We keep getting asked for a gas meter by plants that run compressed air, nitrogen, argon and natural gas through 1 inch lines and want to know what each line uses. I'd like us to make an in-line thermal mass flow meter with its own display, about 1,500 a year. It bolts between ASME B16.5 NPS 1 Class 150 raised-face flanges, with its own faces 228.6 mm apart to suit existing pipework, and takes 15.9 bar at 38 °C, proof tested at 24 bar. It should read 1 to 150 standard m³/h of air and leave at least three quarters of the bore open. Gas runs from -20 to 100 °C. Nothing that touches it may rust, and I don't want a seal there that ages.

It lives outdoors, -20 to 50 °C, IP67, in places where methane can leak, so the electronics need a flameproof case (IEC 60079-1, group IIA). Supply is 24 V DC, 7 W at most, with a 4-20 mA output and two 1/2 NPT cable entries; some customers will order them on the other side. People read it standing beside the pipe and must be able to change settings with the case shut. Wiring and boards have to be reachable while the line stays under pressure. Keep it under 6 kg, 280 mm above the pipe's centre line and 220 mm across the pipe. Somebody will use it as a handle, so allow for a 300 N pull anywhere on the case.

Build cost should stay under 650 euros. We're an instrument maker with a small machine shop and one good welder, and I can spend about 80,000 euros on tooling for the whole product.

The designer's answer:

## What the line and the site ask for

- **Pressure.** 24 bar is 2.4 MPa. With no ageing seal allowed, every gas joint is a weld.
- **Explosion.** Methane may burn inside the case. I size for 10 bar, an assumption to be tested. Threaded flame joints need five threads and 8 mm engaged; cemented ones need 10 mm.
- **Handling.** 300 N at the top of the case bends everything below it.
- **Flow.** A 150:1 range needs a sensor that loses little heat to its mounting, or the low end disappears.

## Choices that set the layout

| Choice | Taken | Rejected, and why |
|---|---|---|
| Flow body | stock pipe and two flanges, welded | turned from solid: a 108 × 228.6 bar is 16.7 kg of stainless for a body of about 2 kg |
| Wells | two, 3 mm across | 5 mm: with 38 mm² of head, (38 + 2 × 5 × 12.5) / 552 blocks 30% of the bore, over the limit |
| Well mounting | both in one head, one branch | a branch each: a second saddle and more pressure welds |
| Electronics | on a stem over the pipe | directly on the tube: the 122 mm case would sit over the outlet bolts |
| Case | a cover at each end | one cover: the display must come out before anyone can wire it |
| Keys | infrared, through the glass | push rods: four more flame paths and seals |

The wells stand 50 mm from the outlet face. That leaves 178.6 mm upstream, or 6.7 bores, for the flow to settle; after a bend that is too short, so the manual must ask for straight pipe ahead.

## Keeping the heat in the well

One element is heated above the gas and the other reads the gas. The power that holds the difference gives the mass flow. The wells sit side by side across the flow, so neither lies in the other's wake.

Each well is 3 × 0.25 tube and stands 12 mm free of the head. At 24 mm it would ring at about 3 kHz, which vortices excite near 40 m/s. But 150 m³/h near atmospheric pressure is about 75 m/s, or 100 m/s with gas at 100 °C, and the usual margin for thermowells makes that 100 / 0.8 = 125 m/s. At 12 mm the well rings at an estimated 10 kHz, which takes 10,000 × 0.003 / 0.22 = 136 m/s to excite. But head and wells block a fifth of the bore, so the gas passes them at 125 m/s before that margin, and 156 with it. That is missed: the wells must be shorter or stiffer.

The price is heat. The element ends 3 mm below the head, so its wall leaks 15 W/m·K × 2.16 mm² / 3 mm = 10.8 mW/K, where 24 mm would leak 2.2. At 1 m³/h the gas itself takes only about 4 mW/K, so the low end hangs on calibration, and on a temperature sensor in the head to correct for the leak, which isn't in the model yet. The winding is 68 ohm on 12 V, so heater power stops at 12²/68 = 2.1 W.

The tips end 2.5 mm below the pipe's axis. To reach that far on short wells, the head stands 3.25 mm into the bore; its two holes run 31 mm deep and are drilled from both ends. Head and wells block (38 + 2 × 3 × 12.5) / 552, about 20% of the 26.5 bore.

## A branch that is welded right through

The boss saddles the tube and rises to 36 mm above its axis. Boss and stem meet there with equal 3 mm walls, thin enough to fuse through in one orbital weld, with no crevice left at the root. A lip on the stem feeds the crown.

300 N slanting on the rear cover's edge acts 228 mm from this seam: 68 N·m on a 1,061 mm³ section gives 64 MPa, against 170 MPa yield for 316L, or about 145 at 100 °C. The foot weld sees about 74 N·m on a curved wall, which needs a stress calculation and a test.

The stem puts the case's underside about 67 mm above the flange rims, clear for spanners. It also slows heat: 394 mm² over 76 mm passes about 0.08 W/K, or 4 W with gas at 100 °C and air at 50 °C.

## Aiming the case and locking it

The case screws onto the stem's M27 × 1.5 thread until the display faces across the pipe. A lock nut then goes against the neck at 60 N·m, which is 60 / (0.2 × 0.027) = 11.1 kN. Flats 24 across on the stem take the reaction. The stem is weakest at its O-ring groove, where 251 mm² remains outside the resin's key: the preload gives 44 MPa there, and a level 300 N pull at the case top adds 38 N·m / 1,089 mm³ = 35 MPa. A slanting pull on the rear cover's edge adds 48 N·m / 1,089 mm³ = 44 MPa instead, 88 MPa in all. An M24 thread would leave 145 mm² and reach 149 MPa under the level pull alone, near the 170 MPa yield.

Half a turn of aiming moves the case 0.75 mm, so thread engagement falls from 9.5 to 8.75 mm at worst: 5.8 threads, still enough. The neck's plain mouth is 5.5 deep so that the O-ring seals over the same travel.

## Holding an explosion inside

- **Covers:** M108 × 1.5 with 9.5 mm engaged, 6.3 threads. O-rings are squeezed 16%.
- **Rear cover end:** 8 mm thick. 0.75 × 1 × 50.5² / 8² = 30 MPa.
- **Window:** glass 94 × 10, cemented over 10 mm of rim and 5.5 mm of lip. A threaded ring backs it.
- **Stem:** 20 mm of epoxy round solid pins, keyed by a collar. Stranded wire would leave a path between its strands.
- **Locks:** a slanted M3 screw enters one of 28 pockets in each cover's rim. Easing back a whole pocket opens the joint by only 1.5/28 = 0.05 mm.

## Boards that leave by two doors

A fixed carrier sits on cast ribs in the middle of the case. The display comes off to the front, the main and terminal boards to the rear. The case has four 1/2 NPT ports, two each side. Two are plugged at assembly, so a left-hand order only changes the plugs' places.

## How each piece is made at 1,500 a year

| Pieces | Material | Process | What it asks of the shape |
|---|---|---|---|
| Flow tube | 316L | sawn pipe, hole milled | stock 33.7 × 3.6 |
| Flanges | 316L | forged ring, turned, drilled | standard faces |
| Branch boss | 316L | investment cast, faced and bored | saddle and foot cast in |
| Stem, lock nut, sensor head, tip caps | 316L | turned; flats and holes milled | round sections |
| Well shells | 316L | sawn drawn tube | plain ends |
| Wire guides | alumina | extruded, fired | one section |
| Housing, two covers | aluminium A356 | gravity die cast, machined, powder coated | draft, stock on threads |
| Window retainer | 6061-T6 | turned from tube, anodised | spanner slots |
| Display surround | PC | injection moulded | 2 mm face and skirt, draft |
| Display mask, slip washer | PC, PET film | die-cut | flat |
| Board carrier, nameplate | 6061-T6, stainless 304 | laser-cut | flat |
| Three boards | FR4 | etched and reflowed | shared hole pattern |
| Flame barrier, window cement | epoxy, polyurethane | poured in place | level while curing |

Milling the housing from solid would start with a 4.3 kg block for a part of about 0.8 kg. At this volume a gravity die is the better use of the tooling money.

About seven flow bodies a day fall to one welder, whose time for each has to be measured; the probes' laser welds need a subcontractor.

**Bought:** platinum elements with heater windings, pin header, LCD, sight glass, O-rings, standoffs, screws, washers and port plugs.

## Order of assembly

1. Weld boss and flanges to the tube.
2. Weld wells and caps to the head. Fit elements, mineral fill and guides, weld the head to the stem, and connect the header.
3. Weld the stem to the boss and pressure test. Fill the stem with mineral powder and pour the barrier.
4. Run the nut down, fit the O-ring, screw on and aim the housing, tighten the nut.
5. Fit plugs, earth screws, cover O-rings, carrier, rear boards, then the display.
6. Bed the glass in wet cement and run its retainer down.
7. Fit covers, locks and nameplate; calibrate on gas.

## Check against the brief

| Target | Verdict |
|---|---|
| 228.6 mm over the faces, bolts to Class 150 flanges | met |
| 15.9 bar at 38 °C, 24 bar proof | to be tested; the highest plain wall stress is 14 MPa, in the wells; the hubless flanges' bending has to be worked out |
| 1 to 150 m³/h | not yet met: at full flow of hot gas near atmospheric pressure the wells lack their margin against ringing, and must be shorter or stiffer; the rest is to be tested by calibration; the heat that the short wells lose to the head may cost the low end |
| Three quarters of bore open | met, about 80% |
| No rust, no ageing seal in the gas | met: 316L and welds only |
| Gas and air temperatures | to be tested |
| IP67; flameproof, IIA | to be tested; joint lengths are met |
| 24 V, 7 W, 4-20 mA | 6 W budgeted; to be tested |
| Two 1/2 NPT entries, either side | met |
| Read from beside the pipe, set with case shut | layout met; keys to be tested |
| Boards reachable under pressure | met |
| Under 6 kg | met: flow body 2.2, stem and nut 0.4, castings 2.0, the rest 0.6, about 5.2 kg |
| 280 mm high, 220 mm across | met: 247 and 197 mm |
| 300 N pull | to be tested: even a slanting pull on the rear cover's edge brings the stem's groove to 88 MPa, against 170 MPa yield, but the foot weld is unproved and may need a thicker saddle |
| 650 euros, 80,000 euros tooling | not costed, and quotes are needed before release; stock pipe, hubless flanges and gravity dies serve both |

**Weak spots, all still open**

- The wells' 10 kHz, and the 136 m/s that excites them, are estimates, and short of 156. The packed powder steadies the leads; both need testing once the wells are changed, for a cracked well would let gas into the stem.
- The 4-20 mA output is not isolated from the supply. If the buyer's plants need that, the terminal board must get an isolator.
- The case is fixed with strong thread locker, so re-aiming it on site is hard.
- Cleaning the wells means unbolting the spool. The buyer has yet to be asked about this and re-aiming.

design.py (build123d, millimetres) builds the pieces and their assembly, and ends with product, the parts list, where each made piece names the folder of its shop programs. Its other words: bodies: what moves as one, the first standing still; joins: how the copies of a body hold; joints: a tree, each at 0 in the pose drawn; after: joints that move first; holds_by: the pair that keeps a setting, or hand, or load; stops: copies that meet at the end of a range; order: each copy with the way it comes from, and how far; show: about six seconds of the product at work; stands: false if it is held, hung or bolted down; mounted: what a wall, door or bench holds; comes_out: pulls right out; along: threaded on before the wire is fixed; in_place: wound, tied or threaded where it sits; yearly: how many are made in a year; spec: the ratings, loads, sizes and flows of such a product; harnesses: wires and cables with their ends, holds and runs, cut to length; fills: oil, gas, sand, potting or vacuum in a vessel, not drawn.

FILE: design.py
"""In-line thermal mass flow meter: a 1 inch flanged spool, and a flameproof transmitter on a stem."""
from math import radians, sqrt, tan

from build123d import *


EDGE = 0.5  # break on turned edges
DRAFT = tan(radians(1.5))  # castings and mouldings

# Flow body: hubless flanges, faced and drilled to ASME B16.5 NPS 1 Class 150; gas flows toward +x
FLANGE_D, FLANGE_T, FLANGE_BORE, FLANGE_LIP = 108, 14.3, 34.1, 1.5  # the bore takes pipe at the top of ISO 1127 class D3, 34.0
FACE_D, FACE_H = 50.8, 1.6
BOLT_CIRCLE, BOLT_HOLE = 79.4, 25.4 * 5 / 8
PIPE_D, PIPE_WALL = 33.7, 3.6
SPOOL_L, OUTLET_X, PIPE_SETBACK = 228.6, 50, 4.5
PIPE_ENDS = (OUTLET_X - SPOOL_L + PIPE_SETBACK, OUTLET_X - PIPE_SETBACK)
BOSS_TOP, SEAM_LIP = 36, 0.6
FOOT_D, FOOT_Z, FOOT_T, FOOT_FILLET = 28.5, 10.8, 1.5, 1.2
BRANCH_D, BRANCH_Z, SIDE_HOLE = 16, 18, 16.5
SEAM_BORE, SEAM_RELIEF = 19.4, 3  # boss and stem butt with equal walls, thin enough to be fused right through

# Stem, whose M27 x 1.5 thread runs through the lock nut into the housing's neck
STEM_D, STEM_L, STEM_AF, FLAT_FROM = 25.4, 51, 24, 28.5
NECK_THREAD, THREAD_BARE, RUN_OUT_D = 27, 9.5, 23
STEM_IN, STEM_BORE = 16, 12
ARROW_Z, ARROW_L, ARROW_BARB, ARROW_W, ARROW_DEPTH = 39, 6.5, 2, 25.4 / 32, 0.2  # flow arrow on the rear flat
POT_D, POT_L, POT_KEY_D, POT_KEY_W = 14, 20, 16, 3  # flame barrier
PIN_W, PIN_PITCH, PIN_TAIL, PIN_L = 0.64, 2.54, 3, 25  # its pin header

# Sensor: two equal wells side by side across the flow, heights from the pipe's axis;
# they stand 12 free, too short to ring in the fastest gas; thin walls and fine leads slow the heat lost to the head
HEAD_D, HEAD_PILOT, HEAD_Z = 15, 2, 10
WELL_D, WELL_HOLE, WELL_BORE, WELL_SEAT, WELL_Y, WELL_Z = 3, 3.1, 2.5, 2, 3.25, -2
CAP_T, CAP_PILOT, CAP_PILOT_D = 0.5, 1, 2.4
ELEMENT_D, ELEMENT_L, GUIDE_L, GUIDE_HOLE = 2.4, 8, 29, 0.45
LEAD_D, LEAD_PITCH, LEAD_L = 0.2, 0.9, 37
HEAD_T = BOSS_TOP + SEAM_RELIEF - HEAD_Z
WELL_L = HEAD_Z + WELL_SEAT - WELL_Z

# Straight threads of stem and covers; a groove in each holds an O-ring, squeezed 16% in a plain mouth
PITCH, CORD, GROOVE_W, GROOVE_DEPTH, MOUTH_OVER, MOUTH_L = 1.5, 2.5, 3.15, 1.5, 1.2, 3.5
LEAD_IN, LEAD_IN_ANGLE = 0.5, 30

# Lock nut: the housing is screwed on until its display faces across the pipe, and the nut is wrenched against its neck with 60 Nm
HEX_AF, HEX_H, COLLAR_D, COLLAR_H = 36, 10.5, 44, 5
NECK_MOUTH_L = 5.5  # the O-ring seals over half a turn either way
NUT_H = HEX_H + COLLAR_H
STEM_TOP = STEM_L + THREAD_BARE + NUT_H + STEM_IN
GROOVE_Z = STEM_TOP - STEM_IN + PITCH

# Housing, about the covers' axis
CASE_R, CASE_Y, CASE_CORNER = 61, 35.5, 5
NECK_D, NECK_Z, CAST_FILLET = 41, -71, 1.5
PAD_X, PAD_R, PAD_Z, PAD_DRAFT = 28, 6, -62, 3
PORT_D, PORT_Y, PORT_Z = 20.7, 17.5, 40  # 1/2 NPT ports (ASME B1.20.1), at hand-tight depth; they and their plugs taper 1:16
NPT_PITCH, PORT_DEPTH = 25.4 / 14, 23  # the tap runs right through the wall to its gauge depth
EARTH_Z, LOCK_X, LOCK_Y = 19, 25, 26
EARTH_TAP, EARTH_DEPTH, PLATE_TAP, PLATE_DEPTH = 7.5, 9, 4.2, 5.2
COVER_THREAD, SPIGOT_L, SPIGOT_BORE, SPIGOT_FLARE = 108, 14, 99, 3  # the covers screw over these spigots
ROOM_R, ROOM_Y, ROOM_X, ROOM_TOP, ROOM_FILLET = 55.5, 29.5, 45, 51.5, 2
RIB_X, RIB_Y, SEAT_Y = 37.5, 6, 3.5  # ribs that carry the electronics
SEAT_HOLE_X, SEAT_HOLE_Z, INNER_EARTH_X = 42.5, 10, 44
PLATE_L, PLATE_W, PLATE_T, PLATE_CORNER, PLATE_HOLE, PLATE_SCREW_X = 108, 42, 0.61, 1, 2.9, 38.5
TAP_DRILL = {2.5: 2.05, 3: 2.5, 4: 3.3}

# Covers, from the rim outward
REAR_L, REAR_CORNER = 65, 5
SOCKET_THREAD_L, SOCKET_L = 16, 20
REAR_BORE, REAR_END_T = 103, 8
LUG_L, LUG_T, LUG_H, LUG_GAP = 70, 7, 7, 11
FRONT_L, NOSE_R, NOSE_CORNER = 53.5, 57.5, 3
RIM_L, BAND_L = 9, 26.5
NOTCHES, NOTCH_W, NOTCH_R, NOTCH_TURN = 12, 13, 59.3, 9
OPENING_D, OPENING_CORNER, LIP_T = 83, 2.5, 5
GLASS_D, GLASS_T, GLASS_BORE = 94, 10, 96
BED_T, SLIP_T = 0.5, 0.5
RETAINER_D, RETAINER_BORE, RETAINER_T, SLOT_W, SLOT_DEPTH = 100, 88, 8, 6, 2
RETAINER_THREAD_Z, RELIEF_D, RELIEF_W = 27, 100.5, 2.5
LIP_Z = FRONT_L - LIP_T
GLASS_Z = LIP_Z - BED_T - GLASS_T
SHOULDER_Z = GLASS_Z - SLIP_T

# Display, from its board's face toward the window
SURROUND_D, SURROUND_BORE, SURROUND_RIM = 87, 78.5, 1.5
SCREEN, KEY_R, KEY_GAP, KEY_W, KEY_H = 45, 33, 7, 4, 5
MASK_D, MASK_T = 78, 0.25
LCD_W, LCD_H, LCD_T, LCD_ROOM = 50, 54, 5, 5.4
SURROUND_WALL, SURROUND_FILLET = 2, 0.5
BAFFLE_L, BAFFLE_T, BAFFLE_H = 6, 1.2, 5.2
CUP_D, CUP_BORE, CUP_FLOOR = 8.6, 5.9, 2  # the display's screws lie in these, under the mask
MASK_Z = LCD_ROOM + SURROUND_WALL

# Electronics: from a fixed carrier the display comes off to the front, the other boards to the rear
BOARD_D, BOARD_T, BOARD_FLAT, BOARD_HOLE = 82, 1.6, 35, 3.2
POST_X, POST_Z, POST_AF, POST_STUD = 32, 16, 5.5, 6
DISPLAY_POST, LONG_POST, SHORT_POST = 50, 55, 20
CARRIER_R, CARRIER_H, CARRIER_T, CARRIER_HOLE = 49, 44, 2.66, 3.4
SOCKET_Z, POWER_SOCKET, HEATER_OHMS = 29, (-16, 19), 68
PLUG_L, PLUG_IN, PLUG_TIP, PLUG_KEY = 14.2, 13, 18, 9.5
WASHER_T, LOCK_WASHER_T = 0.8, 0.9

# Cover locks: a set screw slants at 45 degrees through the housing's top edge, outside O-ring and thread,
# into one of the pockets in the cover's rim; the cover is eased back to the nearest
LOCK_SCREW_L, LOCK_SCREW_TIP = 10, 2.3
POCKETS, POCKET_R, POCKET_L, POCKET_W, POCKET_DEPTH = 28, 57.8, 10.5, 4, 1.2
LOCK_HOLE_L = (CASE_Y - LOCK_Y) * sqrt(2)
LOCK_SUNK = LOCK_HOLE_L + POCKET_DEPTH * sqrt(2) - LOCK_SCREW_TIP / 2 - LOCK_SCREW_L

# Places in the product
PIPE_Z = FLANGE_D / 2
STEM_Z = PIPE_Z + BOSS_TOP
POT_Z = STEM_Z + STEM_TOP - POT_L
NUT_Z = STEM_Z + STEM_L + THREAD_BARE
AXIS_Z = NUT_Z + NUT_H - NECK_Z
ELEMENT_Z = PIPE_Z + WELL_Z + CAP_PILOT
DISPLAY_Y = -SEAT_Y - CARRIER_T - DISPLAY_POST - BOARD_T
MAIN_Y = -SEAT_Y + LONG_POST
TERMINAL_Y = MAIN_Y + BOARD_T + SHORT_POST

UP = (Align.CENTER, Align.CENTER, Align.MIN)
DOWN = (Align.CENTER, Align.CENTER, Align.MAX)
SIDES = (-1, 1)
POSTS = [(i * POST_X, j * POST_Z) for i in SIDES for j in SIDES]
SEAT_HOLES = [(i * SEAT_HOLE_X, j * SEAT_HOLE_Z) for i in SIDES for j in SIDES]
PINS = [(i * PIN_PITCH / 2, j * PIN_PITCH) for j in (-1, 0, 1) for i in SIDES]
LOCKS = [Plane((LOCK_X, side * LOCK_Y, CASE_R), x_dir=(1, 0, 0), z_dir=(0, -side, 1)) for side in SIDES]
ARROW_ENDS = [(-ARROW_L / 2, 0), *[(ARROW_L / 2 - ARROW_BARB, side * ARROW_BARB) for side in SIDES]]
# x, y, width, height: the screen, and an emitter's and a detector's window for each of four keys
WINDOWS = [(0, 0, SCREEN, SCREEN),
           *[(i * KEY_GAP / 2, j * KEY_R, KEY_W, KEY_H) for i in SIDES for j in SIDES],
           *[(j * KEY_R, i * KEY_GAP / 2, KEY_H, KEY_W) for i in SIDES for j in SIDES]]


def half_section(points):
    """The section of a round piece through (r, z) corners; a third number rounds that corner."""
    with BuildSketch(Plane.XZ) as section:
        Polygon(*[p[:2] for p in points], align=None)
        for r, z, radius in (p for p in points if len(p) == 3):
            fillet(section.vertices().sort_by_distance((r, z, 0))[0], radius)
    return section.sketch


def sealed_thread(d, length, shoulder):
    """A male thread from its tip to its shoulder, with the O-ring's groove as its relief."""
    r, root = d / 2, d / 2 - GROOVE_DEPTH
    corners = [(r - 1, length), (r, length - 1), (r, GROOVE_W), (root, GROOVE_W), (root, 0)]
    return [(x, shoulder + z) for x, z in corners]


def make_ring(outside, bore, height):
    with BuildPart() as ring:
        Cylinder(outside / 2, height, align=UP)
        Hole(bore / 2)
    return ring.part


FLANGE_FRONT = [(FLANGE_BORE / 2 + EDGE, 0), (FACE_D / 2, 0), (FACE_D / 2, -FACE_H),
                (FLANGE_D / 2 - EDGE, -FACE_H), (FLANGE_D / 2, -FACE_H - EDGE)]
FLANGE_BACK = [(FLANGE_BORE / 2 + EDGE, -FLANGE_T - FLANGE_LIP), (FLANGE_BORE / 2 + EDGE + FLANGE_LIP, -FLANGE_T),
               (FLANGE_D / 2 - EDGE, -FLANGE_T), (FLANGE_D / 2, EDGE - FLANGE_T)]
FLANGE_INSIDE = [(FLANGE_BORE / 2, -EDGE), (FLANGE_BORE / 2, -FLANGE_T - FLANGE_LIP)]


def make_flange():
    with BuildPart() as flange:
        revolve(half_section(FLANGE_FRONT + FLANGE_BACK[::-1] + FLANGE_INSIDE[::-1]), Axis.Z)
        with PolarLocations(BOLT_CIRCLE / 2, 4, 45):
            Hole(BOLT_HOLE / 2)
    return flange.part


def make_flow_tube():
    with BuildPart() as tube:
        with BuildSketch(Plane.YZ.offset(PIPE_ENDS[0])):
            Circle(PIPE_D / 2)
            Circle(PIPE_D / 2 - PIPE_WALL, mode=Mode.SUBTRACT)
        extrude(amount=PIPE_ENDS[1] - PIPE_ENDS[0])
        Cylinder(SIDE_HOLE / 2, PIPE_D, align=UP, mode=Mode.SUBTRACT)
    return tube.part


BOSS_INSIDE = [(SEAM_BORE / 2, BOSS_TOP), (SEAM_BORE / 2, BRANCH_Z + (SEAM_BORE - BRANCH_D) / 2), (BRANCH_D / 2, BRANCH_Z), (BRANCH_D / 2, FOOT_Z)]


def make_branch_boss():
    """Saddled on the tube, with a foot that blends into the weld."""
    with BuildPart() as boss:
        Cylinder(STEM_D / 2, BOSS_TOP, align=UP)
        Cylinder(PIPE_D / 2 + FOOT_T, 2 * STEM_D, rotation=(0, 90, 0))
        fillet(boss.faces().sort_by(SortBy.AREA)[-1].inner_wires().edges(), FOOT_FILLET)
        revolve(half_section([*BOSS_INSIDE, (FOOT_D / 2, FOOT_Z), (FOOT_D / 2, BOSS_TOP)]), Axis.Z, mode=Mode.INTERSECT)
        Cylinder(PIPE_D / 2, 2 * STEM_D, rotation=(0, 90, 0), mode=Mode.SUBTRACT)
    return boss.part


STEM_THREAD = sealed_thread(NECK_THREAD, STEM_TOP - GROOVE_Z, GROOVE_Z)
STEM_BARREL = [(STEM_D / 2 - 1, STEM_L), (STEM_D / 2, STEM_L - 1), (STEM_D / 2, 2 * SEAM_LIP), (STEM_D / 2 + SEAM_LIP, SEAM_LIP), (STEM_D / 2 + SEAM_LIP, 0)]


def make_stem():
    """Its lip melts into the crown of the seam with the boss."""
    nut_thread = [(NECK_THREAD / 2, GROOVE_Z), (NECK_THREAD / 2, STEM_L + GROOVE_W), (RUN_OUT_D / 2, STEM_L + GROOVE_W), (RUN_OUT_D / 2, STEM_L)]
    with BuildPart() as stem:
        revolve(half_section([(0, STEM_TOP), *STEM_THREAD, *nut_thread, *STEM_BARREL, (0, 0)]), Axis.Z)
        Cylinder(SEAM_BORE / 2, SEAM_RELIEF, align=UP, mode=Mode.SUBTRACT)
        with Locations((0, 0, STEM_TOP)):
            CounterBoreHole(STEM_BORE / 2, POT_D / 2, POT_L)
        with Locations((0, 0, STEM_TOP - POT_L / 2)):
            Cylinder(POT_KEY_D / 2, POT_KEY_W, mode=Mode.SUBTRACT)
        with Locations(*[(0, side * (STEM_AF + STEM_D) / 2, FLAT_FROM) for side in SIDES]):  # wrench flats
            Box(STEM_D, STEM_D, STEM_L - FLAT_FROM, align=UP, mode=Mode.SUBTRACT)
        with BuildSketch(Plane((0, STEM_AF / 2, ARROW_Z), x_dir=(1, 0, 0), z_dir=(0, -1, 0))):
            for x, z in ARROW_ENDS:
                SlotCenterPoint(((x + ARROW_L / 2) / 2, z / 2), (x, z), ARROW_W)
        extrude(amount=ARROW_DEPTH, mode=Mode.SUBTRACT)
    return stem.part


HEAD_OUTSIDE = [(STEM_BORE / 2 - 0.05, HEAD_T + HEAD_PILOT), (STEM_BORE / 2 - 0.05, HEAD_T), (HEAD_D / 2, HEAD_T), (HEAD_D / 2, 0)]


def make_sensor_head():
    with BuildPart() as head:
        revolve(half_section([(0, HEAD_T + HEAD_PILOT), *HEAD_OUTSIDE, (0, 0)]), Axis.Z)
        with Locations(*[Plane((0, side * WELL_Y, 0), z_dir=(0, 0, -1)) for side in SIDES]):
            CounterBoreHole(WELL_BORE / 2, WELL_HOLE / 2, WELL_SEAT)
    return head.part


def make_well_shell():
    return make_ring(WELL_D, WELL_BORE, WELL_L)


CAP_OUTSIDE = [(CAP_PILOT_D / 2, CAP_PILOT), (CAP_PILOT_D / 2, 0), (WELL_D / 2, 0), (WELL_D / 2, -CAP_T)]


def make_tip_cap():
    with BuildPart() as cap:
        revolve(half_section([(0, CAP_PILOT), *CAP_OUTSIDE, (0, -CAP_T)]), Axis.Z)
    return cap.part


def make_element():
    with BuildPart() as element:
        Cylinder(ELEMENT_D / 2, ELEMENT_L, align=UP)
        with GridLocations(LEAD_PITCH, LEAD_PITCH, 2, 2):
            Cylinder(LEAD_D / 2, ELEMENT_L + LEAD_L, align=UP)
    return element.part


def make_wire_guide():
    with BuildPart() as guide:
        Cylinder(ELEMENT_D / 2, GUIDE_L, align=UP)
        with GridLocations(LEAD_PITCH, LEAD_PITCH, 2, 2):
            Hole(GUIDE_HOLE / 2)
    return guide.part


def make_pin_header():
    with BuildPart() as header:
        Box(2 * PIN_PITCH, 3 * PIN_PITCH, PIN_PITCH, align=DOWN)
        with Locations(*[(x, y, PIN_L) for x, y in PINS]):
            Box(PIN_W, PIN_W, PIN_L + PIN_PITCH + PIN_TAIL, align=DOWN)
    return header.part


def make_flame_barrier():
    """Resin poured round six bare solid pins, so that no jacket or strand passes it; its collar keys it into the stem."""
    with BuildPart() as barrier:
        Cylinder(POT_D / 2, POT_L)
        Cylinder(POT_KEY_D / 2, POT_KEY_W)
        with Locations(*PINS):
            Box(PIN_W, PIN_W, POT_L, mode=Mode.SUBTRACT)
    return barrier.part


NUT_COLLAR = [(COLLAR_D / 2 - EDGE, NUT_H), (COLLAR_D / 2, NUT_H - EDGE)]
NUT_FOOT = [(HEX_AF / 2 - EDGE, 0), (COLLAR_D / 2, 2)]


def make_lock_nut():
    with BuildPart() as nut:
        revolve(half_section(NUT_COLLAR + NUT_FOOT[::-1] + [(0, 0), (0, NUT_H)]), Axis.Z)
        Hole(NECK_THREAD / 2)
        with BuildSketch():
            Circle(COLLAR_D)
            RegularPolygon(HEX_AF / 2, 6, major_radius=False, mode=Mode.SUBTRACT)
        extrude(amount=HEX_H, mode=Mode.SUBTRACT)
    return nut.part


def housing_outside():
    """The solid form, which leaves its die along x."""
    slope = tan(radians(PAD_DRAFT))
    with BuildPart() as body:
        with BuildSketch(Plane.XY.offset(PAD_Z)):  # bracket pad beside the neck
            with BuildLine():
                flank = Line((0, PAD_R + PAD_X * slope), (PAD_X, PAD_R))
                TangentArc(flank @ 1, (PAD_X, -PAD_R), tangent=flank % 1)
                Polyline((PAD_X, -PAD_R), (0, -PAD_R - PAD_X * slope), flank @ 0)
            make_face()
        extrude(amount=-PAD_Z, dir=(0, 0, 1))
        split(bisect_by=Plane((0, 0, PAD_Z), z_dir=(-slope, 0, 1)))
        mirror(about=Plane.YZ)  # the far pad
        with BuildSketch(Plane.XZ) as outline:
            Circle(CASE_R)
            Rectangle(2 * CASE_R, CASE_R, align=(Align.CENTER, Align.MIN))
            fillet(outline.vertices().group_by(Axis.Y)[-1], CASE_CORNER)
        extrude(amount=CASE_Y, both=True)
        Cylinder(NECK_D / 2, -NECK_Z, align=DOWN)
        fillet(body.faces().filter_by(GeomType.CYLINDER).sort_by(SortBy.AREA)[-1].inner_wires().edges(), CAST_FILLET)
    return body.part


def housing_room():
    """The cored room, with a pocket behind the ports; cones lead the wires into the spigots."""
    with BuildPart() as room:
        with BuildSketch(Plane.XZ) as outline:
            Circle(ROOM_R)
            Rectangle(2 * ROOM_X, ROOM_TOP, align=(Align.CENTER, Align.MIN))
            fillet(outline.vertices().filter_by_position(Axis.Y, 1, ROOM_R), CASE_CORNER)
        extrude(amount=ROOM_Y, both=True)
        fillet(room.edges().filter_by(Plane.XZ), ROOM_FILLET)
        with BuildSketch():
            with Locations((-CASE_R, 0), (CASE_R, 0)):
                RectangleRounded(2 * (CASE_R - RIB_X), 2 * RIB_Y, CAST_FILLET)
        extrude(amount=CASE_R, both=True, mode=Mode.SUBTRACT)
        flanks = room.edges(Select.LAST).filter_by(Plane.XZ)
        fillet(flanks.filter_by(lambda edge: abs(edge.center().X) > ROOM_X), CAST_FILLET)
        with Locations(*[Plane((0, side * ROOM_Y, 0), z_dir=(0, side, 0)) for side in SIDES]):
            Cone(SPIGOT_BORE / 2 + SPIGOT_FLARE, SPIGOT_BORE / 2 - SPIGOT_FLARE, 2 * SPIGOT_FLARE, align=UP)
    return room.part


SPIGOT = sealed_thread(COVER_THREAD, SPIGOT_L, CASE_Y)


def make_housing():
    outside, room = housing_outside(), housing_room()
    spigots = half_section([(0, CASE_Y + SPIGOT_L), *SPIGOT, *[(r, -y) for r, y in SPIGOT[::-1]], (0, -CASE_Y - SPIGOT_L)]).rotate(Axis.X, 90)
    neck_mouth = (NECK_THREAD + MOUTH_OVER) / 2
    with BuildPart() as housing:
        add(outside)
        revolve(spigots, Axis.Y)
        add(room, mode=Mode.SUBTRACT)
        with Locations(*[Plane((0, side * (CASE_Y + SPIGOT_L), 0), z_dir=(0, side, 0)) for side in SIDES]):
            CounterSinkHole(SPIGOT_BORE / 2, SPIGOT_BORE / 2 + 1, CASE_Y + SPIGOT_L - SEAT_Y, 90)
        # Conduit ports
        with Locations(*[Plane((i * CASE_R, j * PORT_Y, PORT_Z), z_dir=(i, 0, 0)) for i in SIDES for j in SIDES]):
            CounterSinkHole(PORT_D / 2, PORT_D / 2 + LEAD_IN, PORT_DEPTH, 2 * LEAD_IN_ANGLE)
        with Locations(Plane((0, 0, NECK_Z), z_dir=(0, 0, -1))):
            CounterSinkHole(neck_mouth, neck_mouth + LEAD_IN, NECK_MOUTH_L, 2 * LEAD_IN_ANGLE)
            Hole(NECK_THREAD / 2, -NECK_Z)
        with Locations(Plane((CASE_R, 0, EARTH_Z), z_dir=(1, 0, 0))):
            CounterBoreHole(TAP_DRILL[4] / 2, 4 / 2, EARTH_TAP, EARTH_DEPTH)
        with Locations(*[(side * PLATE_SCREW_X, 0, CASE_R) for side in SIDES]):
            CounterBoreHole(TAP_DRILL[2.5] / 2, 2.5 / 2, PLATE_TAP, PLATE_DEPTH)
        with Locations(*LOCKS):
            Hole(3 / 2, LOCK_HOLE_L + 2)
        with BuildSketch(Plane.XZ):  # M3 for the carrier, M4 for the inner earth screw
            with Locations(*SEAT_HOLES):
                Circle(3 / 2)
            with Locations((INNER_EARTH_X, 0)):
                Circle(4 / 2)
        extrude(amount=RIB_Y, both=True, mode=Mode.SUBTRACT)
    return housing.part


MOUTH_R, CORE_R = (COVER_THREAD + MOUTH_OVER) / 2, (COVER_THREAD - PITCH) / 2
COVER_MOUTH = [(MOUTH_R + LEAD_IN, 0), (MOUTH_R, LEAD_IN / tan(radians(LEAD_IN_ANGLE))), (MOUTH_R, MOUTH_L)]
COVER_SOCKET = [*COVER_MOUTH, (COVER_THREAD / 2, MOUTH_L), (COVER_THREAD / 2, SOCKET_THREAD_L), (CORE_R, SOCKET_THREAD_L), (CORE_R, SOCKET_L)]
COVER_RIM = [(CASE_R - EDGE, 0), (CASE_R, EDGE)]


def cover_body(outline):
    """A cover's outline, closed by the threaded socket and the rim with the lock's pockets."""
    with BuildPart() as body:
        revolve(half_section(COVER_RIM + outline + COVER_SOCKET[::-1]), Axis.Z)
        with BuildSketch():
            with PolarLocations(POCKET_R, POCKETS):
                SlotOverall(POCKET_L, POCKET_W, rotation=90)
        extrude(amount=POCKET_DEPTH, mode=Mode.SUBTRACT)
    return body.part


def make_window_cover():
    outside = [(CASE_R, RIM_L), (CASE_R - (BAND_L - RIM_L) * DRAFT, BAND_L, 1), (NOSE_R, BAND_L, 1),
               (NOSE_R - (FRONT_L - BAND_L) * DRAFT, FRONT_L, NOSE_CORNER), (OPENING_D / 2 + LIP_T * DRAFT, FRONT_L, OPENING_CORNER)]
    seats = [(OPENING_D / 2, LIP_Z), (GLASS_BORE / 2, LIP_Z), (GLASS_BORE / 2, SHOULDER_Z), (RELIEF_D / 2, SHOULDER_Z),
             (RELIEF_D / 2, SHOULDER_Z - RELIEF_W), (RETAINER_D / 2, SHOULDER_Z - RELIEF_W), (RETAINER_D / 2, RETAINER_THREAD_Z)]
    body = cover_body(outside + seats)
    with BuildPart() as cover:
        add(body)
        with BuildSketch(Plane.XY.offset(RIM_L)):  # notches between the grip ribs
            with PolarLocations(NOTCH_R, NOTCHES, NOTCH_TURN):
                Rectangle(NOTCH_W, NOTCH_W, align=(Align.MIN, Align.CENTER))
        extrude(amount=BAND_L - RIM_L, taper=-1.5, mode=Mode.SUBTRACT)
    return cover.part


REAR_FLOOR, REAR_THROAT = REAR_L - REAR_END_T, (REAR_BORE / 2, SOCKET_L + 2)


def make_rear_cover():
    body = cover_body([(CASE_R, RIM_L), (CASE_R - (REAR_L - RIM_L) * DRAFT, REAR_L, REAR_CORNER), (0, REAR_L), (0, REAR_FLOOR),
                       (REAR_BORE / 2 - (REAR_FLOOR - SOCKET_L) * DRAFT, REAR_FLOOR, 4), REAR_THROAT])
    with BuildPart() as cover:
        add(body)
        with BuildSketch(Plane.XY.offset(REAR_L)):  # a bar between these lugs turns the cover
            with GridLocations(0, LUG_GAP + LUG_T, 1, 2):
                SlotOverall(LUG_L, LUG_T)
        extrude(amount=LUG_H, taper=3)
        roots = cover.faces().filter_by(Plane.XY).group_by(Axis.Z)[-2][0].inner_wires().edges()
        fillet(roots + cover.edges().group_by(Axis.Z)[-1], CAST_FILLET)
    return cover.part


def make_window():
    with BuildPart() as window:
        Cylinder(GLASS_D / 2, GLASS_T, align=UP)
    return window.part


def make_window_cement():
    """The flameproof joint: resin bonds the glass to the cover over 15 mm of rim and lip."""
    with BuildPart() as cement:
        Cylinder(GLASS_BORE / 2, GLASS_T + BED_T, align=UP)
        Cylinder(GLASS_D / 2, GLASS_T, align=UP, mode=Mode.SUBTRACT)
        Hole(OPENING_D / 2)
    return cement.part


def make_slip_washer():
    return make_ring(GLASS_D, RETAINER_BORE, SLIP_T)


def make_window_retainer():
    with BuildPart() as retainer:
        Cylinder(RETAINER_D / 2, RETAINER_T, align=UP)
        chamfer(retainer.edges().sort_by(Axis.Z)[-1], 1)
        Hole(RETAINER_BORE / 2)
        Box(2 * RETAINER_D, SLOT_W, SLOT_DEPTH, align=UP, mode=Mode.SUBTRACT)  # slots for a spanner
    return retainer.part


def display_windows():
    with BuildSketch() as windows:
        for x, y, width, height in WINDOWS:
            with Locations((x, y)):
                Rectangle(width, height)
    return windows.sketch


def make_display_surround():
    r, top = SURROUND_D / 2, MASK_Z + SURROUND_RIM
    windows = display_windows()
    with BuildPart() as surround:
        revolve(half_section([(0, LCD_ROOM), (r - SURROUND_WALL - LCD_ROOM * DRAFT, LCD_ROOM, SURROUND_FILLET), (r - SURROUND_WALL, 0),
                              (r, 0), (r - top * DRAFT, top, 1), (SURROUND_BORE / 2 + EDGE, top), (SURROUND_BORE / 2, MASK_Z), (0, MASK_Z)]), Axis.Z)
        with Locations(*POSTS):
            Cone(CUP_D / 2, CUP_D / 2 + LCD_ROOM * DRAFT, LCD_ROOM, align=UP)
        fillet(surround.edges(Select.LAST).filter_by(Plane.XY).group_by(Axis.Z)[-1], SURROUND_FILLET)
        with Locations(*POSTS):
            Hole(BOARD_HOLE / 2)
            with Locations((0, 0, CUP_FLOOR)):
                Cone(CUP_BORE / 2, CUP_BORE / 2 + LCD_ROOM * DRAFT, MASK_Z - CUP_FLOOR, align=UP, mode=Mode.SUBTRACT)
        with BuildSketch(Plane.XY.offset(LCD_ROOM)):  # baffles keep each key's emitter from lighting its detector
            with PolarLocations(KEY_R, 4):
                Rectangle(BAFFLE_L, BAFFLE_T)
        extrude(amount=-BAFFLE_H, taper=1.5)
        extrude(windows, top, mode=Mode.SUBTRACT)
    return surround.part


def make_display_mask():
    windows = display_windows()
    with BuildPart() as mask:
        Cylinder(MASK_D / 2, MASK_T, align=UP)
        extrude(windows, MASK_T, mode=Mode.SUBTRACT)
    return mask.part


def make_lcd():
    with BuildPart() as lcd:
        Box(LCD_W, LCD_H, LCD_T, align=UP)
    return lcd.part


def make_board(flat=BOARD_D):
    """A round board; flats above and below let wires pass."""
    with BuildPart() as board:
        with BuildSketch():
            Circle(BOARD_D / 2)
            Rectangle(2 * BOARD_D, 2 * flat, mode=Mode.INTERSECT)
        extrude(amount=BOARD_T)
        with Locations(*POSTS):
            Hole(BOARD_HOLE / 2)
    return board.part


def make_board_carrier():
    with BuildPart() as carrier:
        with BuildSketch():
            Circle(CARRIER_R)
            Rectangle(3 * CARRIER_R, CARRIER_H, mode=Mode.INTERSECT)
        extrude(amount=CARRIER_T)
        with Locations(*POSTS, *SEAT_HOLES):
            Hole(CARRIER_HOLE / 2)
    return carrier.part


def make_nameplate():
    with BuildPart() as plate:
        with BuildSketch():
            RectangleRounded(PLATE_L, PLATE_W, PLATE_CORNER)
        extrude(amount=PLATE_T)
        with Locations((-PLATE_SCREW_X, 0), (PLATE_SCREW_X, 0)):
            Hole(PLATE_HOLE / 2)
    return plate.part


def make_standoff(length, stud=True):
    with BuildPart() as standoff:
        with BuildSketch():
            RegularPolygon(POST_AF / 2, 6, major_radius=False, rotation=30)
        extrude(amount=length)
        if stud:
            Cylinder(3 / 2, POST_STUD, align=DOWN)
        else:
            Hole(3 / 2, POST_STUD)
        with Locations((0, 0, length)):
            Hole(3 / 2, POST_STUD)
    return standoff.part


def make_cap_screw(d, length, head, key):
    with BuildPart() as screw:
        Cylinder(head / 2, d, align=UP)
        chamfer(screw.edges().sort_by(Axis.Z)[-1], d / 10)
        Cylinder(d / 2, length, align=DOWN)
        with BuildSketch(Plane.XY.offset(d)):
            RegularPolygon(key / 2, 6, major_radius=False)
        extrude(amount=-0.55 * d, mode=Mode.SUBTRACT)
    return screw.part


def make_pan_screw(d, length, head, height):
    with BuildPart() as screw:
        Cylinder(head / 2, height, align=UP)
        fillet(screw.edges().sort_by(Axis.Z)[-1], height / 2)
        Cylinder(d / 2, length, align=DOWN)
        with BuildSketch(Plane.XY.offset(height)):
            Rectangle(d, d / 5)
            Rectangle(d / 5, d)
        extrude(amount=-0.6 * height, mode=Mode.SUBTRACT)
    return screw.part


def make_headless_screw(d, length, tip, key):
    with BuildPart() as screw:
        Cylinder(d / 2, length, align=DOWN)
        chamfer(screw.edges().sort_by(Axis.Z)[0], (d - tip) / 2)
        with BuildSketch():
            RegularPolygon(key / 2, 6, major_radius=False)
        extrude(amount=-min(1.5 * key, length / 2), mode=Mode.SUBTRACT)
    return screw.part


def make_lock_washer():
    with BuildPart() as washer:
        Cylinder(7.6 / 2, LOCK_WASHER_T, align=UP)
        Hole(4.1 / 2)
        with Locations((3, 0, LOCK_WASHER_T / 2)):
            Box(3, 0.3, 3, rotation=(30, 0, 0), mode=Mode.SUBTRACT)
    return washer.part


def make_o_ring(thread):
    with BuildPart() as ring:
        Torus(thread / 2 - GROOVE_DEPTH + CORD / 2, CORD / 2)
    return ring.part


def facing(side, y, x=0, z=0):
    """A place in the transmitter, turned to the window (-1) or to the rear (1)."""
    return Location((x, y, AXIS_Z + z), (90, 90 + 90 * side, 0))


if __name__ == "__main__":
    front, rear = facing(-1, -CASE_Y), facing(1, CASE_Y)
    earths = [Location((CASE_R, 0, AXIS_Z + EARTH_Z), (0, 90, 0)), facing(1, SEAT_Y, INNER_EARTH_X)]
    flange, cover_ring = make_flange(), make_o_ring(COVER_THREAD)
    pan_screw, long_pan_screw = make_pan_screw(3, 6, 5.6, 2.4), make_pan_screw(3, 8, 5.6, 2.4)
    plug = make_headless_screw(PORT_D, PLUG_L, PLUG_TIP, PLUG_KEY)
    lock_screw = make_headless_screw(3, LOCK_SCREW_L, LOCK_SCREW_TIP, 1.5)
    assembly = Compound(children=[
        Location((0, 0, PIPE_Z)) * make_flow_tube(),  # Flow tube-1
        Location((OUTLET_X - SPOOL_L, 0, PIPE_Z), (0, -90, 0)) * flange,  # Flange-1
        Location((OUTLET_X, 0, PIPE_Z), (0, 90, 0)) * flange,  # Flange-2
        Location((0, 0, PIPE_Z)) * make_branch_boss(),  # Branch boss-1
        Location((0, 0, STEM_Z)) * make_stem(),  # Stem-1
        Location((0, 0, PIPE_Z + HEAD_Z)) * make_sensor_head(),  # Sensor head-1
        *[Location((0, side * WELL_Y, PIPE_Z + WELL_Z)) * make_well_shell() for side in SIDES],  # Well shell
        *[Location((0, side * WELL_Y, PIPE_Z + WELL_Z)) * make_tip_cap() for side in SIDES],  # Tip cap
        *[Location((0, side * WELL_Y, ELEMENT_Z)) * make_element() for side in SIDES],  # Platinum sensor
        *[Location((0, side * WELL_Y, PIPE_Z + HEAD_Z + WELL_SEAT)) * make_wire_guide() for side in SIDES],  # Wire guide
        Location((0, 0, POT_Z)) * make_pin_header(),  # Pin header-1
        Location((0, 0, POT_Z + POT_L / 2)) * make_flame_barrier(),  # Flame barrier-1
        Location((0, 0, NUT_Z)) * make_lock_nut(),  # Lock nut-1
        Location((0, 0, STEM_Z + GROOVE_Z + GROOVE_W / 2)) * make_o_ring(NECK_THREAD),  # Stem O-ring-1
        Location((0, 0, AXIS_Z)) * make_housing(),  # Housing-1
        front * make_window_cover(),  # Window cover-1
        rear * make_rear_cover(),  # Rear cover-1
        *[cover * Pos(Z=GROOVE_W / 2) * cover_ring for cover in (front, rear)],  # Cover O-ring
        *[Pos(Z=AXIS_Z) * lock.offset(-LOCK_SUNK).location * lock_screw for lock in LOCKS],  # Lock screw
        front * Pos(Z=GLASS_Z) * make_window_cement(),  # Window cement-1
        front * Pos(Z=GLASS_Z) * make_window(),  # Window-1
        front * Pos(Z=GLASS_Z - SLIP_T) * make_slip_washer(),  # Slip washer-1
        front * Pos(Z=SHOULDER_Z - RETAINER_T) * make_window_retainer(),  # Window retainer-1
        facing(-1, DISPLAY_Y) * make_display_surround(),  # Display surround-1
        facing(-1, DISPLAY_Y - MASK_Z) * make_display_mask(),  # Display mask-1
        facing(-1, DISPLAY_Y) * make_lcd(),  # LCD-1
        facing(-1, DISPLAY_Y + BOARD_T) * make_board(),  # Display board-1
        facing(-1, -SEAT_Y) * make_board_carrier(),  # Board carrier-1
        facing(1, MAIN_Y) * make_board(BOARD_FLAT),  # Main board-1
        facing(1, TERMINAL_Y) * make_board(BOARD_FLAT),  # Terminal board-1
        *[facing(-1, DISPLAY_Y - CUP_FLOOR, *at) * long_pan_screw for at in POSTS],  # Display screw
        *[facing(1, DISPLAY_Y + BOARD_T, *at) * make_standoff(DISPLAY_POST, stud=False) for at in POSTS],  # Display standoff
        *[facing(1, -SEAT_Y, *at) * make_standoff(LONG_POST) for at in POSTS],  # Long standoff
        *[facing(1, MAIN_Y + BOARD_T, *at) * make_standoff(SHORT_POST) for at in POSTS],  # Short standoff
        *[facing(1, TERMINAL_Y + BOARD_T, *at) * pan_screw for at in POSTS],  # Board screw
        *[facing(-1, -SEAT_Y - CARRIER_T, *at) * long_pan_screw for at in SEAT_HOLES],  # Carrier screw
        Location((0, 0, AXIS_Z + CASE_R)) * make_nameplate(),  # Nameplate-1
        *[Location((side * PLATE_SCREW_X, 0, AXIS_Z + CASE_R + PLATE_T)) * make_cap_screw(2.5, 4, 4.5, 2) for side in SIDES],  # Nameplate screw
        *[at * make_ring(9, 4.3, WASHER_T) for at in earths],  # Earth washer
        *[at * Pos(Z=WASHER_T) * make_lock_washer() for at in earths],  # Lock washer
        *[at * Pos(Z=WASHER_T + LOCK_WASHER_T) * make_cap_screw(4, 8, 7, 3) for at in earths],  # Earth screw
        *[Location((PLUG_IN - PLUG_L - CASE_R, side * PORT_Y, AXIS_Z + PORT_Z), (0, -90, 0)) * plug for side in SIDES],  # Port plug
    ])


def made(folder, material, finish, *threads):
    return {"folder": folder, "material": material, "finish": finish, "threads": list(threads)}


def thread(male, d, pitch, start, end):
    start, end = ([0, 0, p] if isinstance(p, (int, float)) else p for p in (start, end))
    return {"male": male, "d": d, "pitch": pitch, "from": start, "to": end}


def standoff(length, stud=True):
    name = f"male-female hexagon standoff M3 x {length} + 6" if stud else f"female-female hexagon standoff M3 x {length}"
    return {"bought": f"{name}, 5.5 across flats, steel", "material": "free-cutting steel 11SMnPb30", "finish": "zinc steel", "grams": 0.2 * length,
            "threads": [thread(stud, 3, 0.5, 0, -POST_STUD if stud else POST_STUD), thread(False, 3, 0.5, length, length - POST_STUD)]}


def stainless(name):
    return {"bought": name, "material": "stainless steel 316", "finish": STEEL}


def copies(name, count):
    return [f"{name}-{n + 1}" for n in range(count)]


def put(names, way, travel):
    return {"put": [names] if isinstance(names, str) else names, "from": way, "travel": travel}


def sensor_leads(copy, y):
    tips = [[i * LEAD_PITCH / 2, y + j * LEAD_PITCH / 2, LEAD_TOP] for i in SIDES for j in SIDES]
    return {"on": copy, "by": "weld", "at": [0, y, LEAD_TOP], "out": ABOVE, "pins": {str(n): tip for n, tip in enumerate(tips, 1)}}


def header_pins(z, out):
    return {"on": "Pin header-1", "by": "solder", "at": [0, 0, z], "out": out, "pins": {str(n): [x, y, z] for n, (x, y) in enumerate(PINS, 1)}}


def link(nets, a, b):
    """Wires pin for pin between two plugs."""
    colour = {"+12V": "red", "+3V3": "orange", "GND": "black"}
    return [[net, f"{a}.{n}", f"{b}.{n}", f"AWG28 PTFE {colour.get(net, 'white')}", 0.3 if net in colour else 0.01] for n, net in enumerate(nets, 1)]


SS, CAST, STEEL, YELLOW = "stainless steel 316L", "aluminium A356", "stainless steel", "#e0c010 paint"
ABOVE, BELOW, FRONT, REAR, LEFT, RIGHT = [0, 0, 1], [0, 0, -1], [0, -1, 0], [0, 1, 0], [-1, 0, 0], [1, 0, 0]
# Both sensors have a winding, so that they are alike; only the first one's is driven
SENSOR_WIRES = [("+12V", "hot.1", "red", 0.15), ("HEAT", "hot.2", "black", 0.15), ("RTD_HOT", "hot.3", "yellow", 0.001),
                ("RTD_COM", "hot.4", "white", 0.001), ("RTD_REF", "ref.3", "blue", 0.001), ("RTD_COM", "ref.4", "white", 0.001)]
SENSOR_NETS = [wire[0] for wire in SENSOR_WIRES]
POWER_NETS = ["+12V", "GND", "ADC_SCK", "ADC_IN", "DAC_CS", "LOOP_OK", "GND"]
DISPLAY_NETS = ["+3V3", "GND", "SCK", "MOSI", "LCD_CS", "LCD_DC", "LCD_RST", "IR_ON", "KEY1", "KEY2", "KEY3", "KEY4"]
LEAD_TOP, TIE_Y = ELEMENT_Z + ELEMENT_L + LEAD_L, 30
COVER_TURNS, LOCK_TURNS = 360 * SPIGOT_L / PITCH, 360 * 6
SOCKET_THREAD = thread(False, COVER_THREAD, PITCH, MOUTH_L, SOCKET_THREAD_L)

product = {
    "name": "In-line thermal mass flow meter",
    "yearly": 1500,
    "pieces": {
        "Flow tube": made("flow_tube", SS, STEEL),
        "Flange": made("flange", SS, STEEL),
        "Branch boss": made("branch_boss", SS, STEEL),
        "Stem": made("stem", SS, STEEL, thread(True, NECK_THREAD, PITCH, STEM_TOP, STEM_L + GROOVE_W)),
        "Sensor head": made("sensor_head", SS, STEEL),
        "Well shell": made("well_shell", SS, STEEL),
        "Tip cap": made("tip_cap", SS, STEEL),
        "Wire guide": made("wire_guide", "ceramic Al2O3", "white ceramic"),
        "Flame barrier": made("flame_barrier", "cast epoxy", "black plastic"),
        "Lock nut": made("lock_nut", SS, STEEL, thread(False, NECK_THREAD, PITCH, 0, NUT_H)),
        "Housing": made("housing", CAST, YELLOW, thread(False, NECK_THREAD, PITCH, NECK_Z + NECK_MOUTH_L, -ROOM_R),
                        *[thread(True, COVER_THREAD, PITCH, [0, side * (CASE_Y + GROOVE_W), 0], [0, side * (CASE_Y + SPIGOT_L), 0]) for side in SIDES],
                        *[thread(False, PORT_D, NPT_PITCH, [i * CASE_R, j * PORT_Y, PORT_Z], [i * ROOM_X, j * PORT_Y, PORT_Z])
                          for i in SIDES for j in SIDES]),
        "Window cover": made("window_cover", CAST, YELLOW, SOCKET_THREAD, thread(False, RETAINER_D, PITCH, RETAINER_THREAD_Z, SHOULDER_Z - RELIEF_W)),
        "Rear cover": made("rear_cover", CAST, YELLOW, SOCKET_THREAD),
        "Window cement": made("window_cement", "cast polyurethane", "black plastic"),
        "Slip washer": made("slip_washer", "PET", "black plastic"),
        "Window retainer": made("window_retainer", "aluminium 6061-T6", "black anodised", thread(True, RETAINER_D, PITCH, 0, RETAINER_T)),
        "Display surround": made("display_surround", "PC", "#3546a8 plastic"),
        "Display mask": made("display_mask", "PC", "#2e2c24 plastic"),
        "Display board": made("display_board", "FR4", "black plastic"),
        "Main board": made("main_board", "FR4", "green plastic"),
        "Terminal board": made("terminal_board", "FR4", "green plastic"),
        "Board carrier": made("board_carrier", "aluminium 6061-T6", "aluminium"),
        "Nameplate": made("nameplate", "stainless steel 304", STEEL),
        "Platinum sensor": {"bought": f"Pt1000 sensor with {HEATER_OHMS} ohm 12 V 2 W winding, ceramic 2.4 x 8, four leads",
                            "material": "ceramic Al2O3", "finish": "white ceramic", "grams": 0.2},
        "Pin header": {"bought": f"pin header 2x3, 2.54 mm pitch, straight, {PIN_L} mm posts, high-temperature body",
                       "material": "brass C260", "finish": "brass", "grams": 0.8},
        "LCD": {"bought": "graphic LCD module 128 x 128 dots, SPI, LED backlight, 3.3 V 0.1 W, 50 x 54 x 5",
                "material": "glass", "finish": "#7f9a94 plastic", "grams": 20},
        "Window": {"bought": f"toughened borosilicate sight glass {GLASS_D} x {GLASS_T}", "material": "glass", "finish": "clear", "grams": 155},
        "Cover O-ring": {"bought": "ORING 105x2.5", "material": "rubber NBR"},
        "Stem O-ring": {"bought": "ORING 24x2.5", "material": "rubber NBR"},
        "Display standoff": standoff(DISPLAY_POST, stud=False),
        "Long standoff": standoff(LONG_POST),
        "Short standoff": standoff(SHORT_POST),
        "Lock screw": stainless("ISO4026 M3x10"),
        "Display screw": stainless("ISO7045 M3x8"),
        "Board screw": stainless("ISO7045 M3x6"),
        "Carrier screw": stainless("ISO7045 M3x8"),
        "Nameplate screw": stainless("ISO4762 M2.5x4"),
        "Earth screw": stainless("ISO4762 M4x8"),
        "Earth washer": stainless("ISO7089 M4"),
        "Lock washer": stainless("spring lock washer M4, DIN 127 B, 4.1 x 7.6 x 0.9"),
        "Port plug": {**stainless("hexagon socket plug 1/2 NPT"), "grams": 32, "threads": [thread(True, PORT_D, NPT_PITCH, 0, -PLUG_L)]},
    },
    "bodies": {
        "frame": ["Flow tube-1"],
        "window cover": ["Window cover-1", "Window cement-1", "Window-1", "Slip washer-1", "Window retainer-1"],
        "rear cover": ["Rear cover-1"],
        "window lock": ["Lock screw-1"],
        "rear lock": ["Lock screw-2"],
    },
    "joins": [
        # TIG welds of the flow body; each flange has a fillet inside and behind, the boss one round its saddle
        *[[copy, "Flow tube-1", "weld"] for copy in ("Flange-1", "Flange-2", "Branch boss-1")],
        ["Stem-1", "Branch boss-1", "weld"],  # orbital butt weld through the whole wall, its root purged from the tube
        # Laser welds of the probe
        ["Sensor head-1", "Stem-1", "weld"],
        *[[f"Well shell-{n}", other, "weld"] for n in (1, 2) for other in ("Sensor head-1", f"Tip cap-{n}")],
        # Ceramic cement in the wells, and resin that bonds as it cures
        *[[f"Platinum sensor-{n}", f"Well shell-{n}", "glue"] for n in (1, 2)],
        *[[copy, "Sensor head-1", "glue"] for copy in copies("Wire guide", 2)],
        *[["Flame barrier-1", copy, "glue"] for copy in ("Stem-1", "Pin header-1")],
        *[["Window cement-1", copy, "glue"] for copy in ("Window cover-1", "Window-1")],
        # These threads are tightened with primer and strong anaerobic locker; standoffs and the board,
        # carrier and nameplate screws take a weak grade that a tool undoes
        ["Lock nut-1", "Stem-1", "glue"],
        *[[copy, "Housing-1", "glue"] for copy in ("Stem-1", "Port plug-1", "Port plug-2")],
        ["Window retainer-1", "Window cover-1", "glue"],
        # Self-adhesive films
        ["Slip washer-1", "Window-1", "glue"],
        ["Display mask-1", "Display surround-1", "glue"],
        ["LCD-1", "Display board-1", "solder"],  # its pins are soldered and its back is taped down
    ],
    "joints": [
        *[{"name": f"{end} lock", "type": "screw", "on": "frame", "moves": f"{end} lock", "at": [*(lock.origin + (0, 0, AXIS_Z))], "axis": [*lock.z_dir],
           "pitch": 0.5, "range": [0, 360 * round((LOCK_SCREW_L + LOCK_SUNK + 2) / 0.5)], "comes_out": True} for end, lock in zip(("window", "rear"), LOCKS)],
        # The covers' threads and O-rings are greased at each closing
        *[{"name": f"{end} cover", "type": "screw", "on": "frame", "moves": f"{end} cover", "at": [0, side * CASE_Y, AXIS_Z],
           "axis": [0, side, 0], "pitch": PITCH, "range": [0, COVER_TURNS], "comes_out": True, "after": {f"{end} lock": LOCK_TURNS},
           "holds_by": [screw, f"{end.title()} cover-1"]} for end, side, screw in zip(("window", "rear"), SIDES, copies("Lock screw", 2))],
    ],
    "stops": [{"joint": f"{end} cover", "at": 0, "between": [f"{end.title()} cover-1", "Housing-1"]} for end in ("window", "rear")],
    "harnesses": [
        {"name": "Probe", "after": "Wire guide-2",
         "ends": {"hot": sensor_leads("Platinum sensor-1", -WELL_Y), "ref": sensor_leads("Platinum sensor-2", WELL_Y),
                  "header": header_pins(POT_Z - PIN_PITCH - PIN_TAIL, BELOW)},
         "runs": [["hot", 90, "header"], ["ref", 90, "header"]],
         "wires": [[net, lead, f"header.{n}", f"AWG30 PTFE {colour}", amps] for n, (net, lead, colour, amps) in enumerate(SENSOR_WIRES, 1)]},
        {"name": "Sensor", "after": "Flame barrier-1",
         "ends": {"header": header_pins(POT_Z + PIN_L, ABOVE), "main": {"board": "Main board-1", "ref": "J3", "after": "Main board-1"}},
         "holds": {"post": {"tie": "Long standoff-1", "at": [-POST_X, TIE_Y, AXIS_Z - POST_Z - 4.5], "along": REAR, "after": "@carrier"}},
         "runs": [["header", 70, [0, 0, AXIS_Z - ROOM_R + 20], "post", 70, [-15, MAIN_Y, AXIS_Z - BOARD_FLAT - 4], "main"]],
         "wires": [[net, f"header.{n}", f"main.{n}", f"AWG30 PTFE {colour}", amps] for n, (net, _, colour, amps) in enumerate(SENSOR_WIRES, 1)]},
        {"name": "Display link", "after": "@carrier",
         "ends": {"main": {"board": "Main board-1", "ref": "J2"}, "display": {"board": "Display board-1", "ref": "J1"}},
         "runs": [["main", 120, [-POST_X, -SEAT_Y, AXIS_Z + SOCKET_Z - 5], "display"]], "wires": link(DISPLAY_NETS, "main", "display")},
        {"name": "Power link", "after": "Terminal board-1",
         "ends": {"main": {"board": "Main board-1", "ref": "J1"}, "supply": {"board": "Terminal board-1", "ref": "J3"}},
         "runs": [["supply", 80, "main"]], "wires": link(POWER_NETS, "supply", "main")},
    ],
    "order": [
        {"put": ["Flow tube-1"]},
        put("Branch boss-1", ABOVE, 30),
        put("Flange-1", LEFT, 30),
        put("Flange-2", RIGHT, 30),
        {"group": "probe", "steps": [
            {"put": ["Sensor head-1"]},
            put(copies("Well shell", 2), BELOW, 15),
            put(copies("Tip cap", 2), BELOW, 10),
            put(copies("Platinum sensor", 2), ABOVE, 50),
            put(copies("Wire guide", 2), ABOVE, 40),
            put("Stem-1", ABOVE, 30),
            put("Pin header-1", ABOVE, 30)]},
        put("@probe", ABOVE, 70),
        {"put": ["Flame barrier-1"], "in_place": "poured"},
        put("Lock nut-1", ABOVE, 45),
        put("Stem O-ring-1", ABOVE, 25),
        put("Housing-1", ABOVE, 30),
        put(copies("Port plug", 2), LEFT, 20),
        *[put(f"{piece}-{n}", way, 50) for n, way in ((1, RIGHT), (2, REAR)) for piece in ("Earth washer", "Lock washer", "Earth screw")],
        put("Cover O-ring-1", FRONT, 20),
        put("Cover O-ring-2", REAR, 20),
        {"group": "carrier", "steps": [
            {"put": ["Board carrier-1"]},
            put(copies("Long standoff", 4), REAR, 20),
            put(copies("Display standoff", 4), FRONT, 20)]},
        put("@carrier", FRONT, 110),
        put(copies("Carrier screw", 4), FRONT, 80),
        put("Main board-1", REAR, 20),
        put(copies("Short standoff", 4), REAR, 20),
        put("Terminal board-1", REAR, 20),
        put(copies("Board screw", 4), REAR, 30),
        {"group": "display", "steps": [{"put": ["Display board-1"]}, put("LCD-1", FRONT, 15)]},
        put("@display", FRONT, 20),
        put("Display surround-1", FRONT, 20),
        put(copies("Display screw", 4), FRONT, 20),
        put("Display mask-1", FRONT, 10),
        # The glass is bedded in the wet cement, and the retainer is run down to its shoulder before it cures
        {"group": "window cover", "steps": [
            {"put": ["Window cover-1"]},
            {"put": ["Window cement-1"], "in_place": "poured"},
            *[put(copy, REAR, 70) for copy in ("Window-1", "Slip washer-1", "Window retainer-1")]]},
        put("@window cover", FRONT, 60),
        put("Rear cover-1", REAR, 80),
        *[put(copy, [*lock.z_dir], 20) for copy, lock in zip(copies("Lock screw", 2), LOCKS)],
        put("Nameplate-1", ABOVE, 10),
        put(copies("Nameplate screw", 2), ABOVE, 10),
    ],
    "show": [{"move": {"rear lock": LOCK_TURNS}, "seconds": 0.5}, {"move": {"rear cover": COVER_TURNS}, "seconds": 1.8},
             {"move": {"rear cover": 0}, "seconds": 1.8}, {"move": {"rear lock": 0}, "seconds": 0.5}, {"light": True, "seconds": 1.5}],
    "fills": [{"in": "Stem-1", "of": "quartz sand", "litres": 0.007},
              *[{"in": copy, "of": "quartz sand", "litres": 0.000025} for copy in copies("Well shell", 2)]],
    "stands": False,
    "mounted": ["Flange-1", "Flange-2"],
    "spec": {
        "mates": [["Flange-1", "PCD 79.4"], ["Flange-2", "PCD 79.4"],
                  *[["Housing-1", "1/2 NPT", [CASE_R, side * PORT_Y, AXIS_Z + PORT_Z], RIGHT] for side in SIDES]],
        "wetted": ["Flow tube-1", "Branch boss-1", "Stem-1", "Sensor head-1", *copies("Flange", 2), *copies("Well shell", 2), *copies("Tip cap", 2)],
        "meets": ["air", "N2", "Ar", "CH4"], "volts": 24, "watts": 6, "grams": 5000,
        "range_c": [-40, 120],  # of the gas; the air round the transmitter to 60 C
        "bar": 15.9,  # to 38 C; Class 150 falls to 12.8 bar at 120 C
        "ip": 67,  # once the installer's glands or conduits, with supply and signal cable, shut the two near ports
        "loads": [{"in": "Flow tube-1", "bar": 24}],
        # The bore is 26.5; head and wells take a fifth of its area and leave 10 clear under the tips
        "flows": [{"of": "methane", "bar": 15.9, "in": [PIPE_ENDS[0] + 2, 0, PIPE_Z], "out": [PIPE_ENDS[1] - 2, 0, PIPE_Z], "bore": 10}],
    },
}
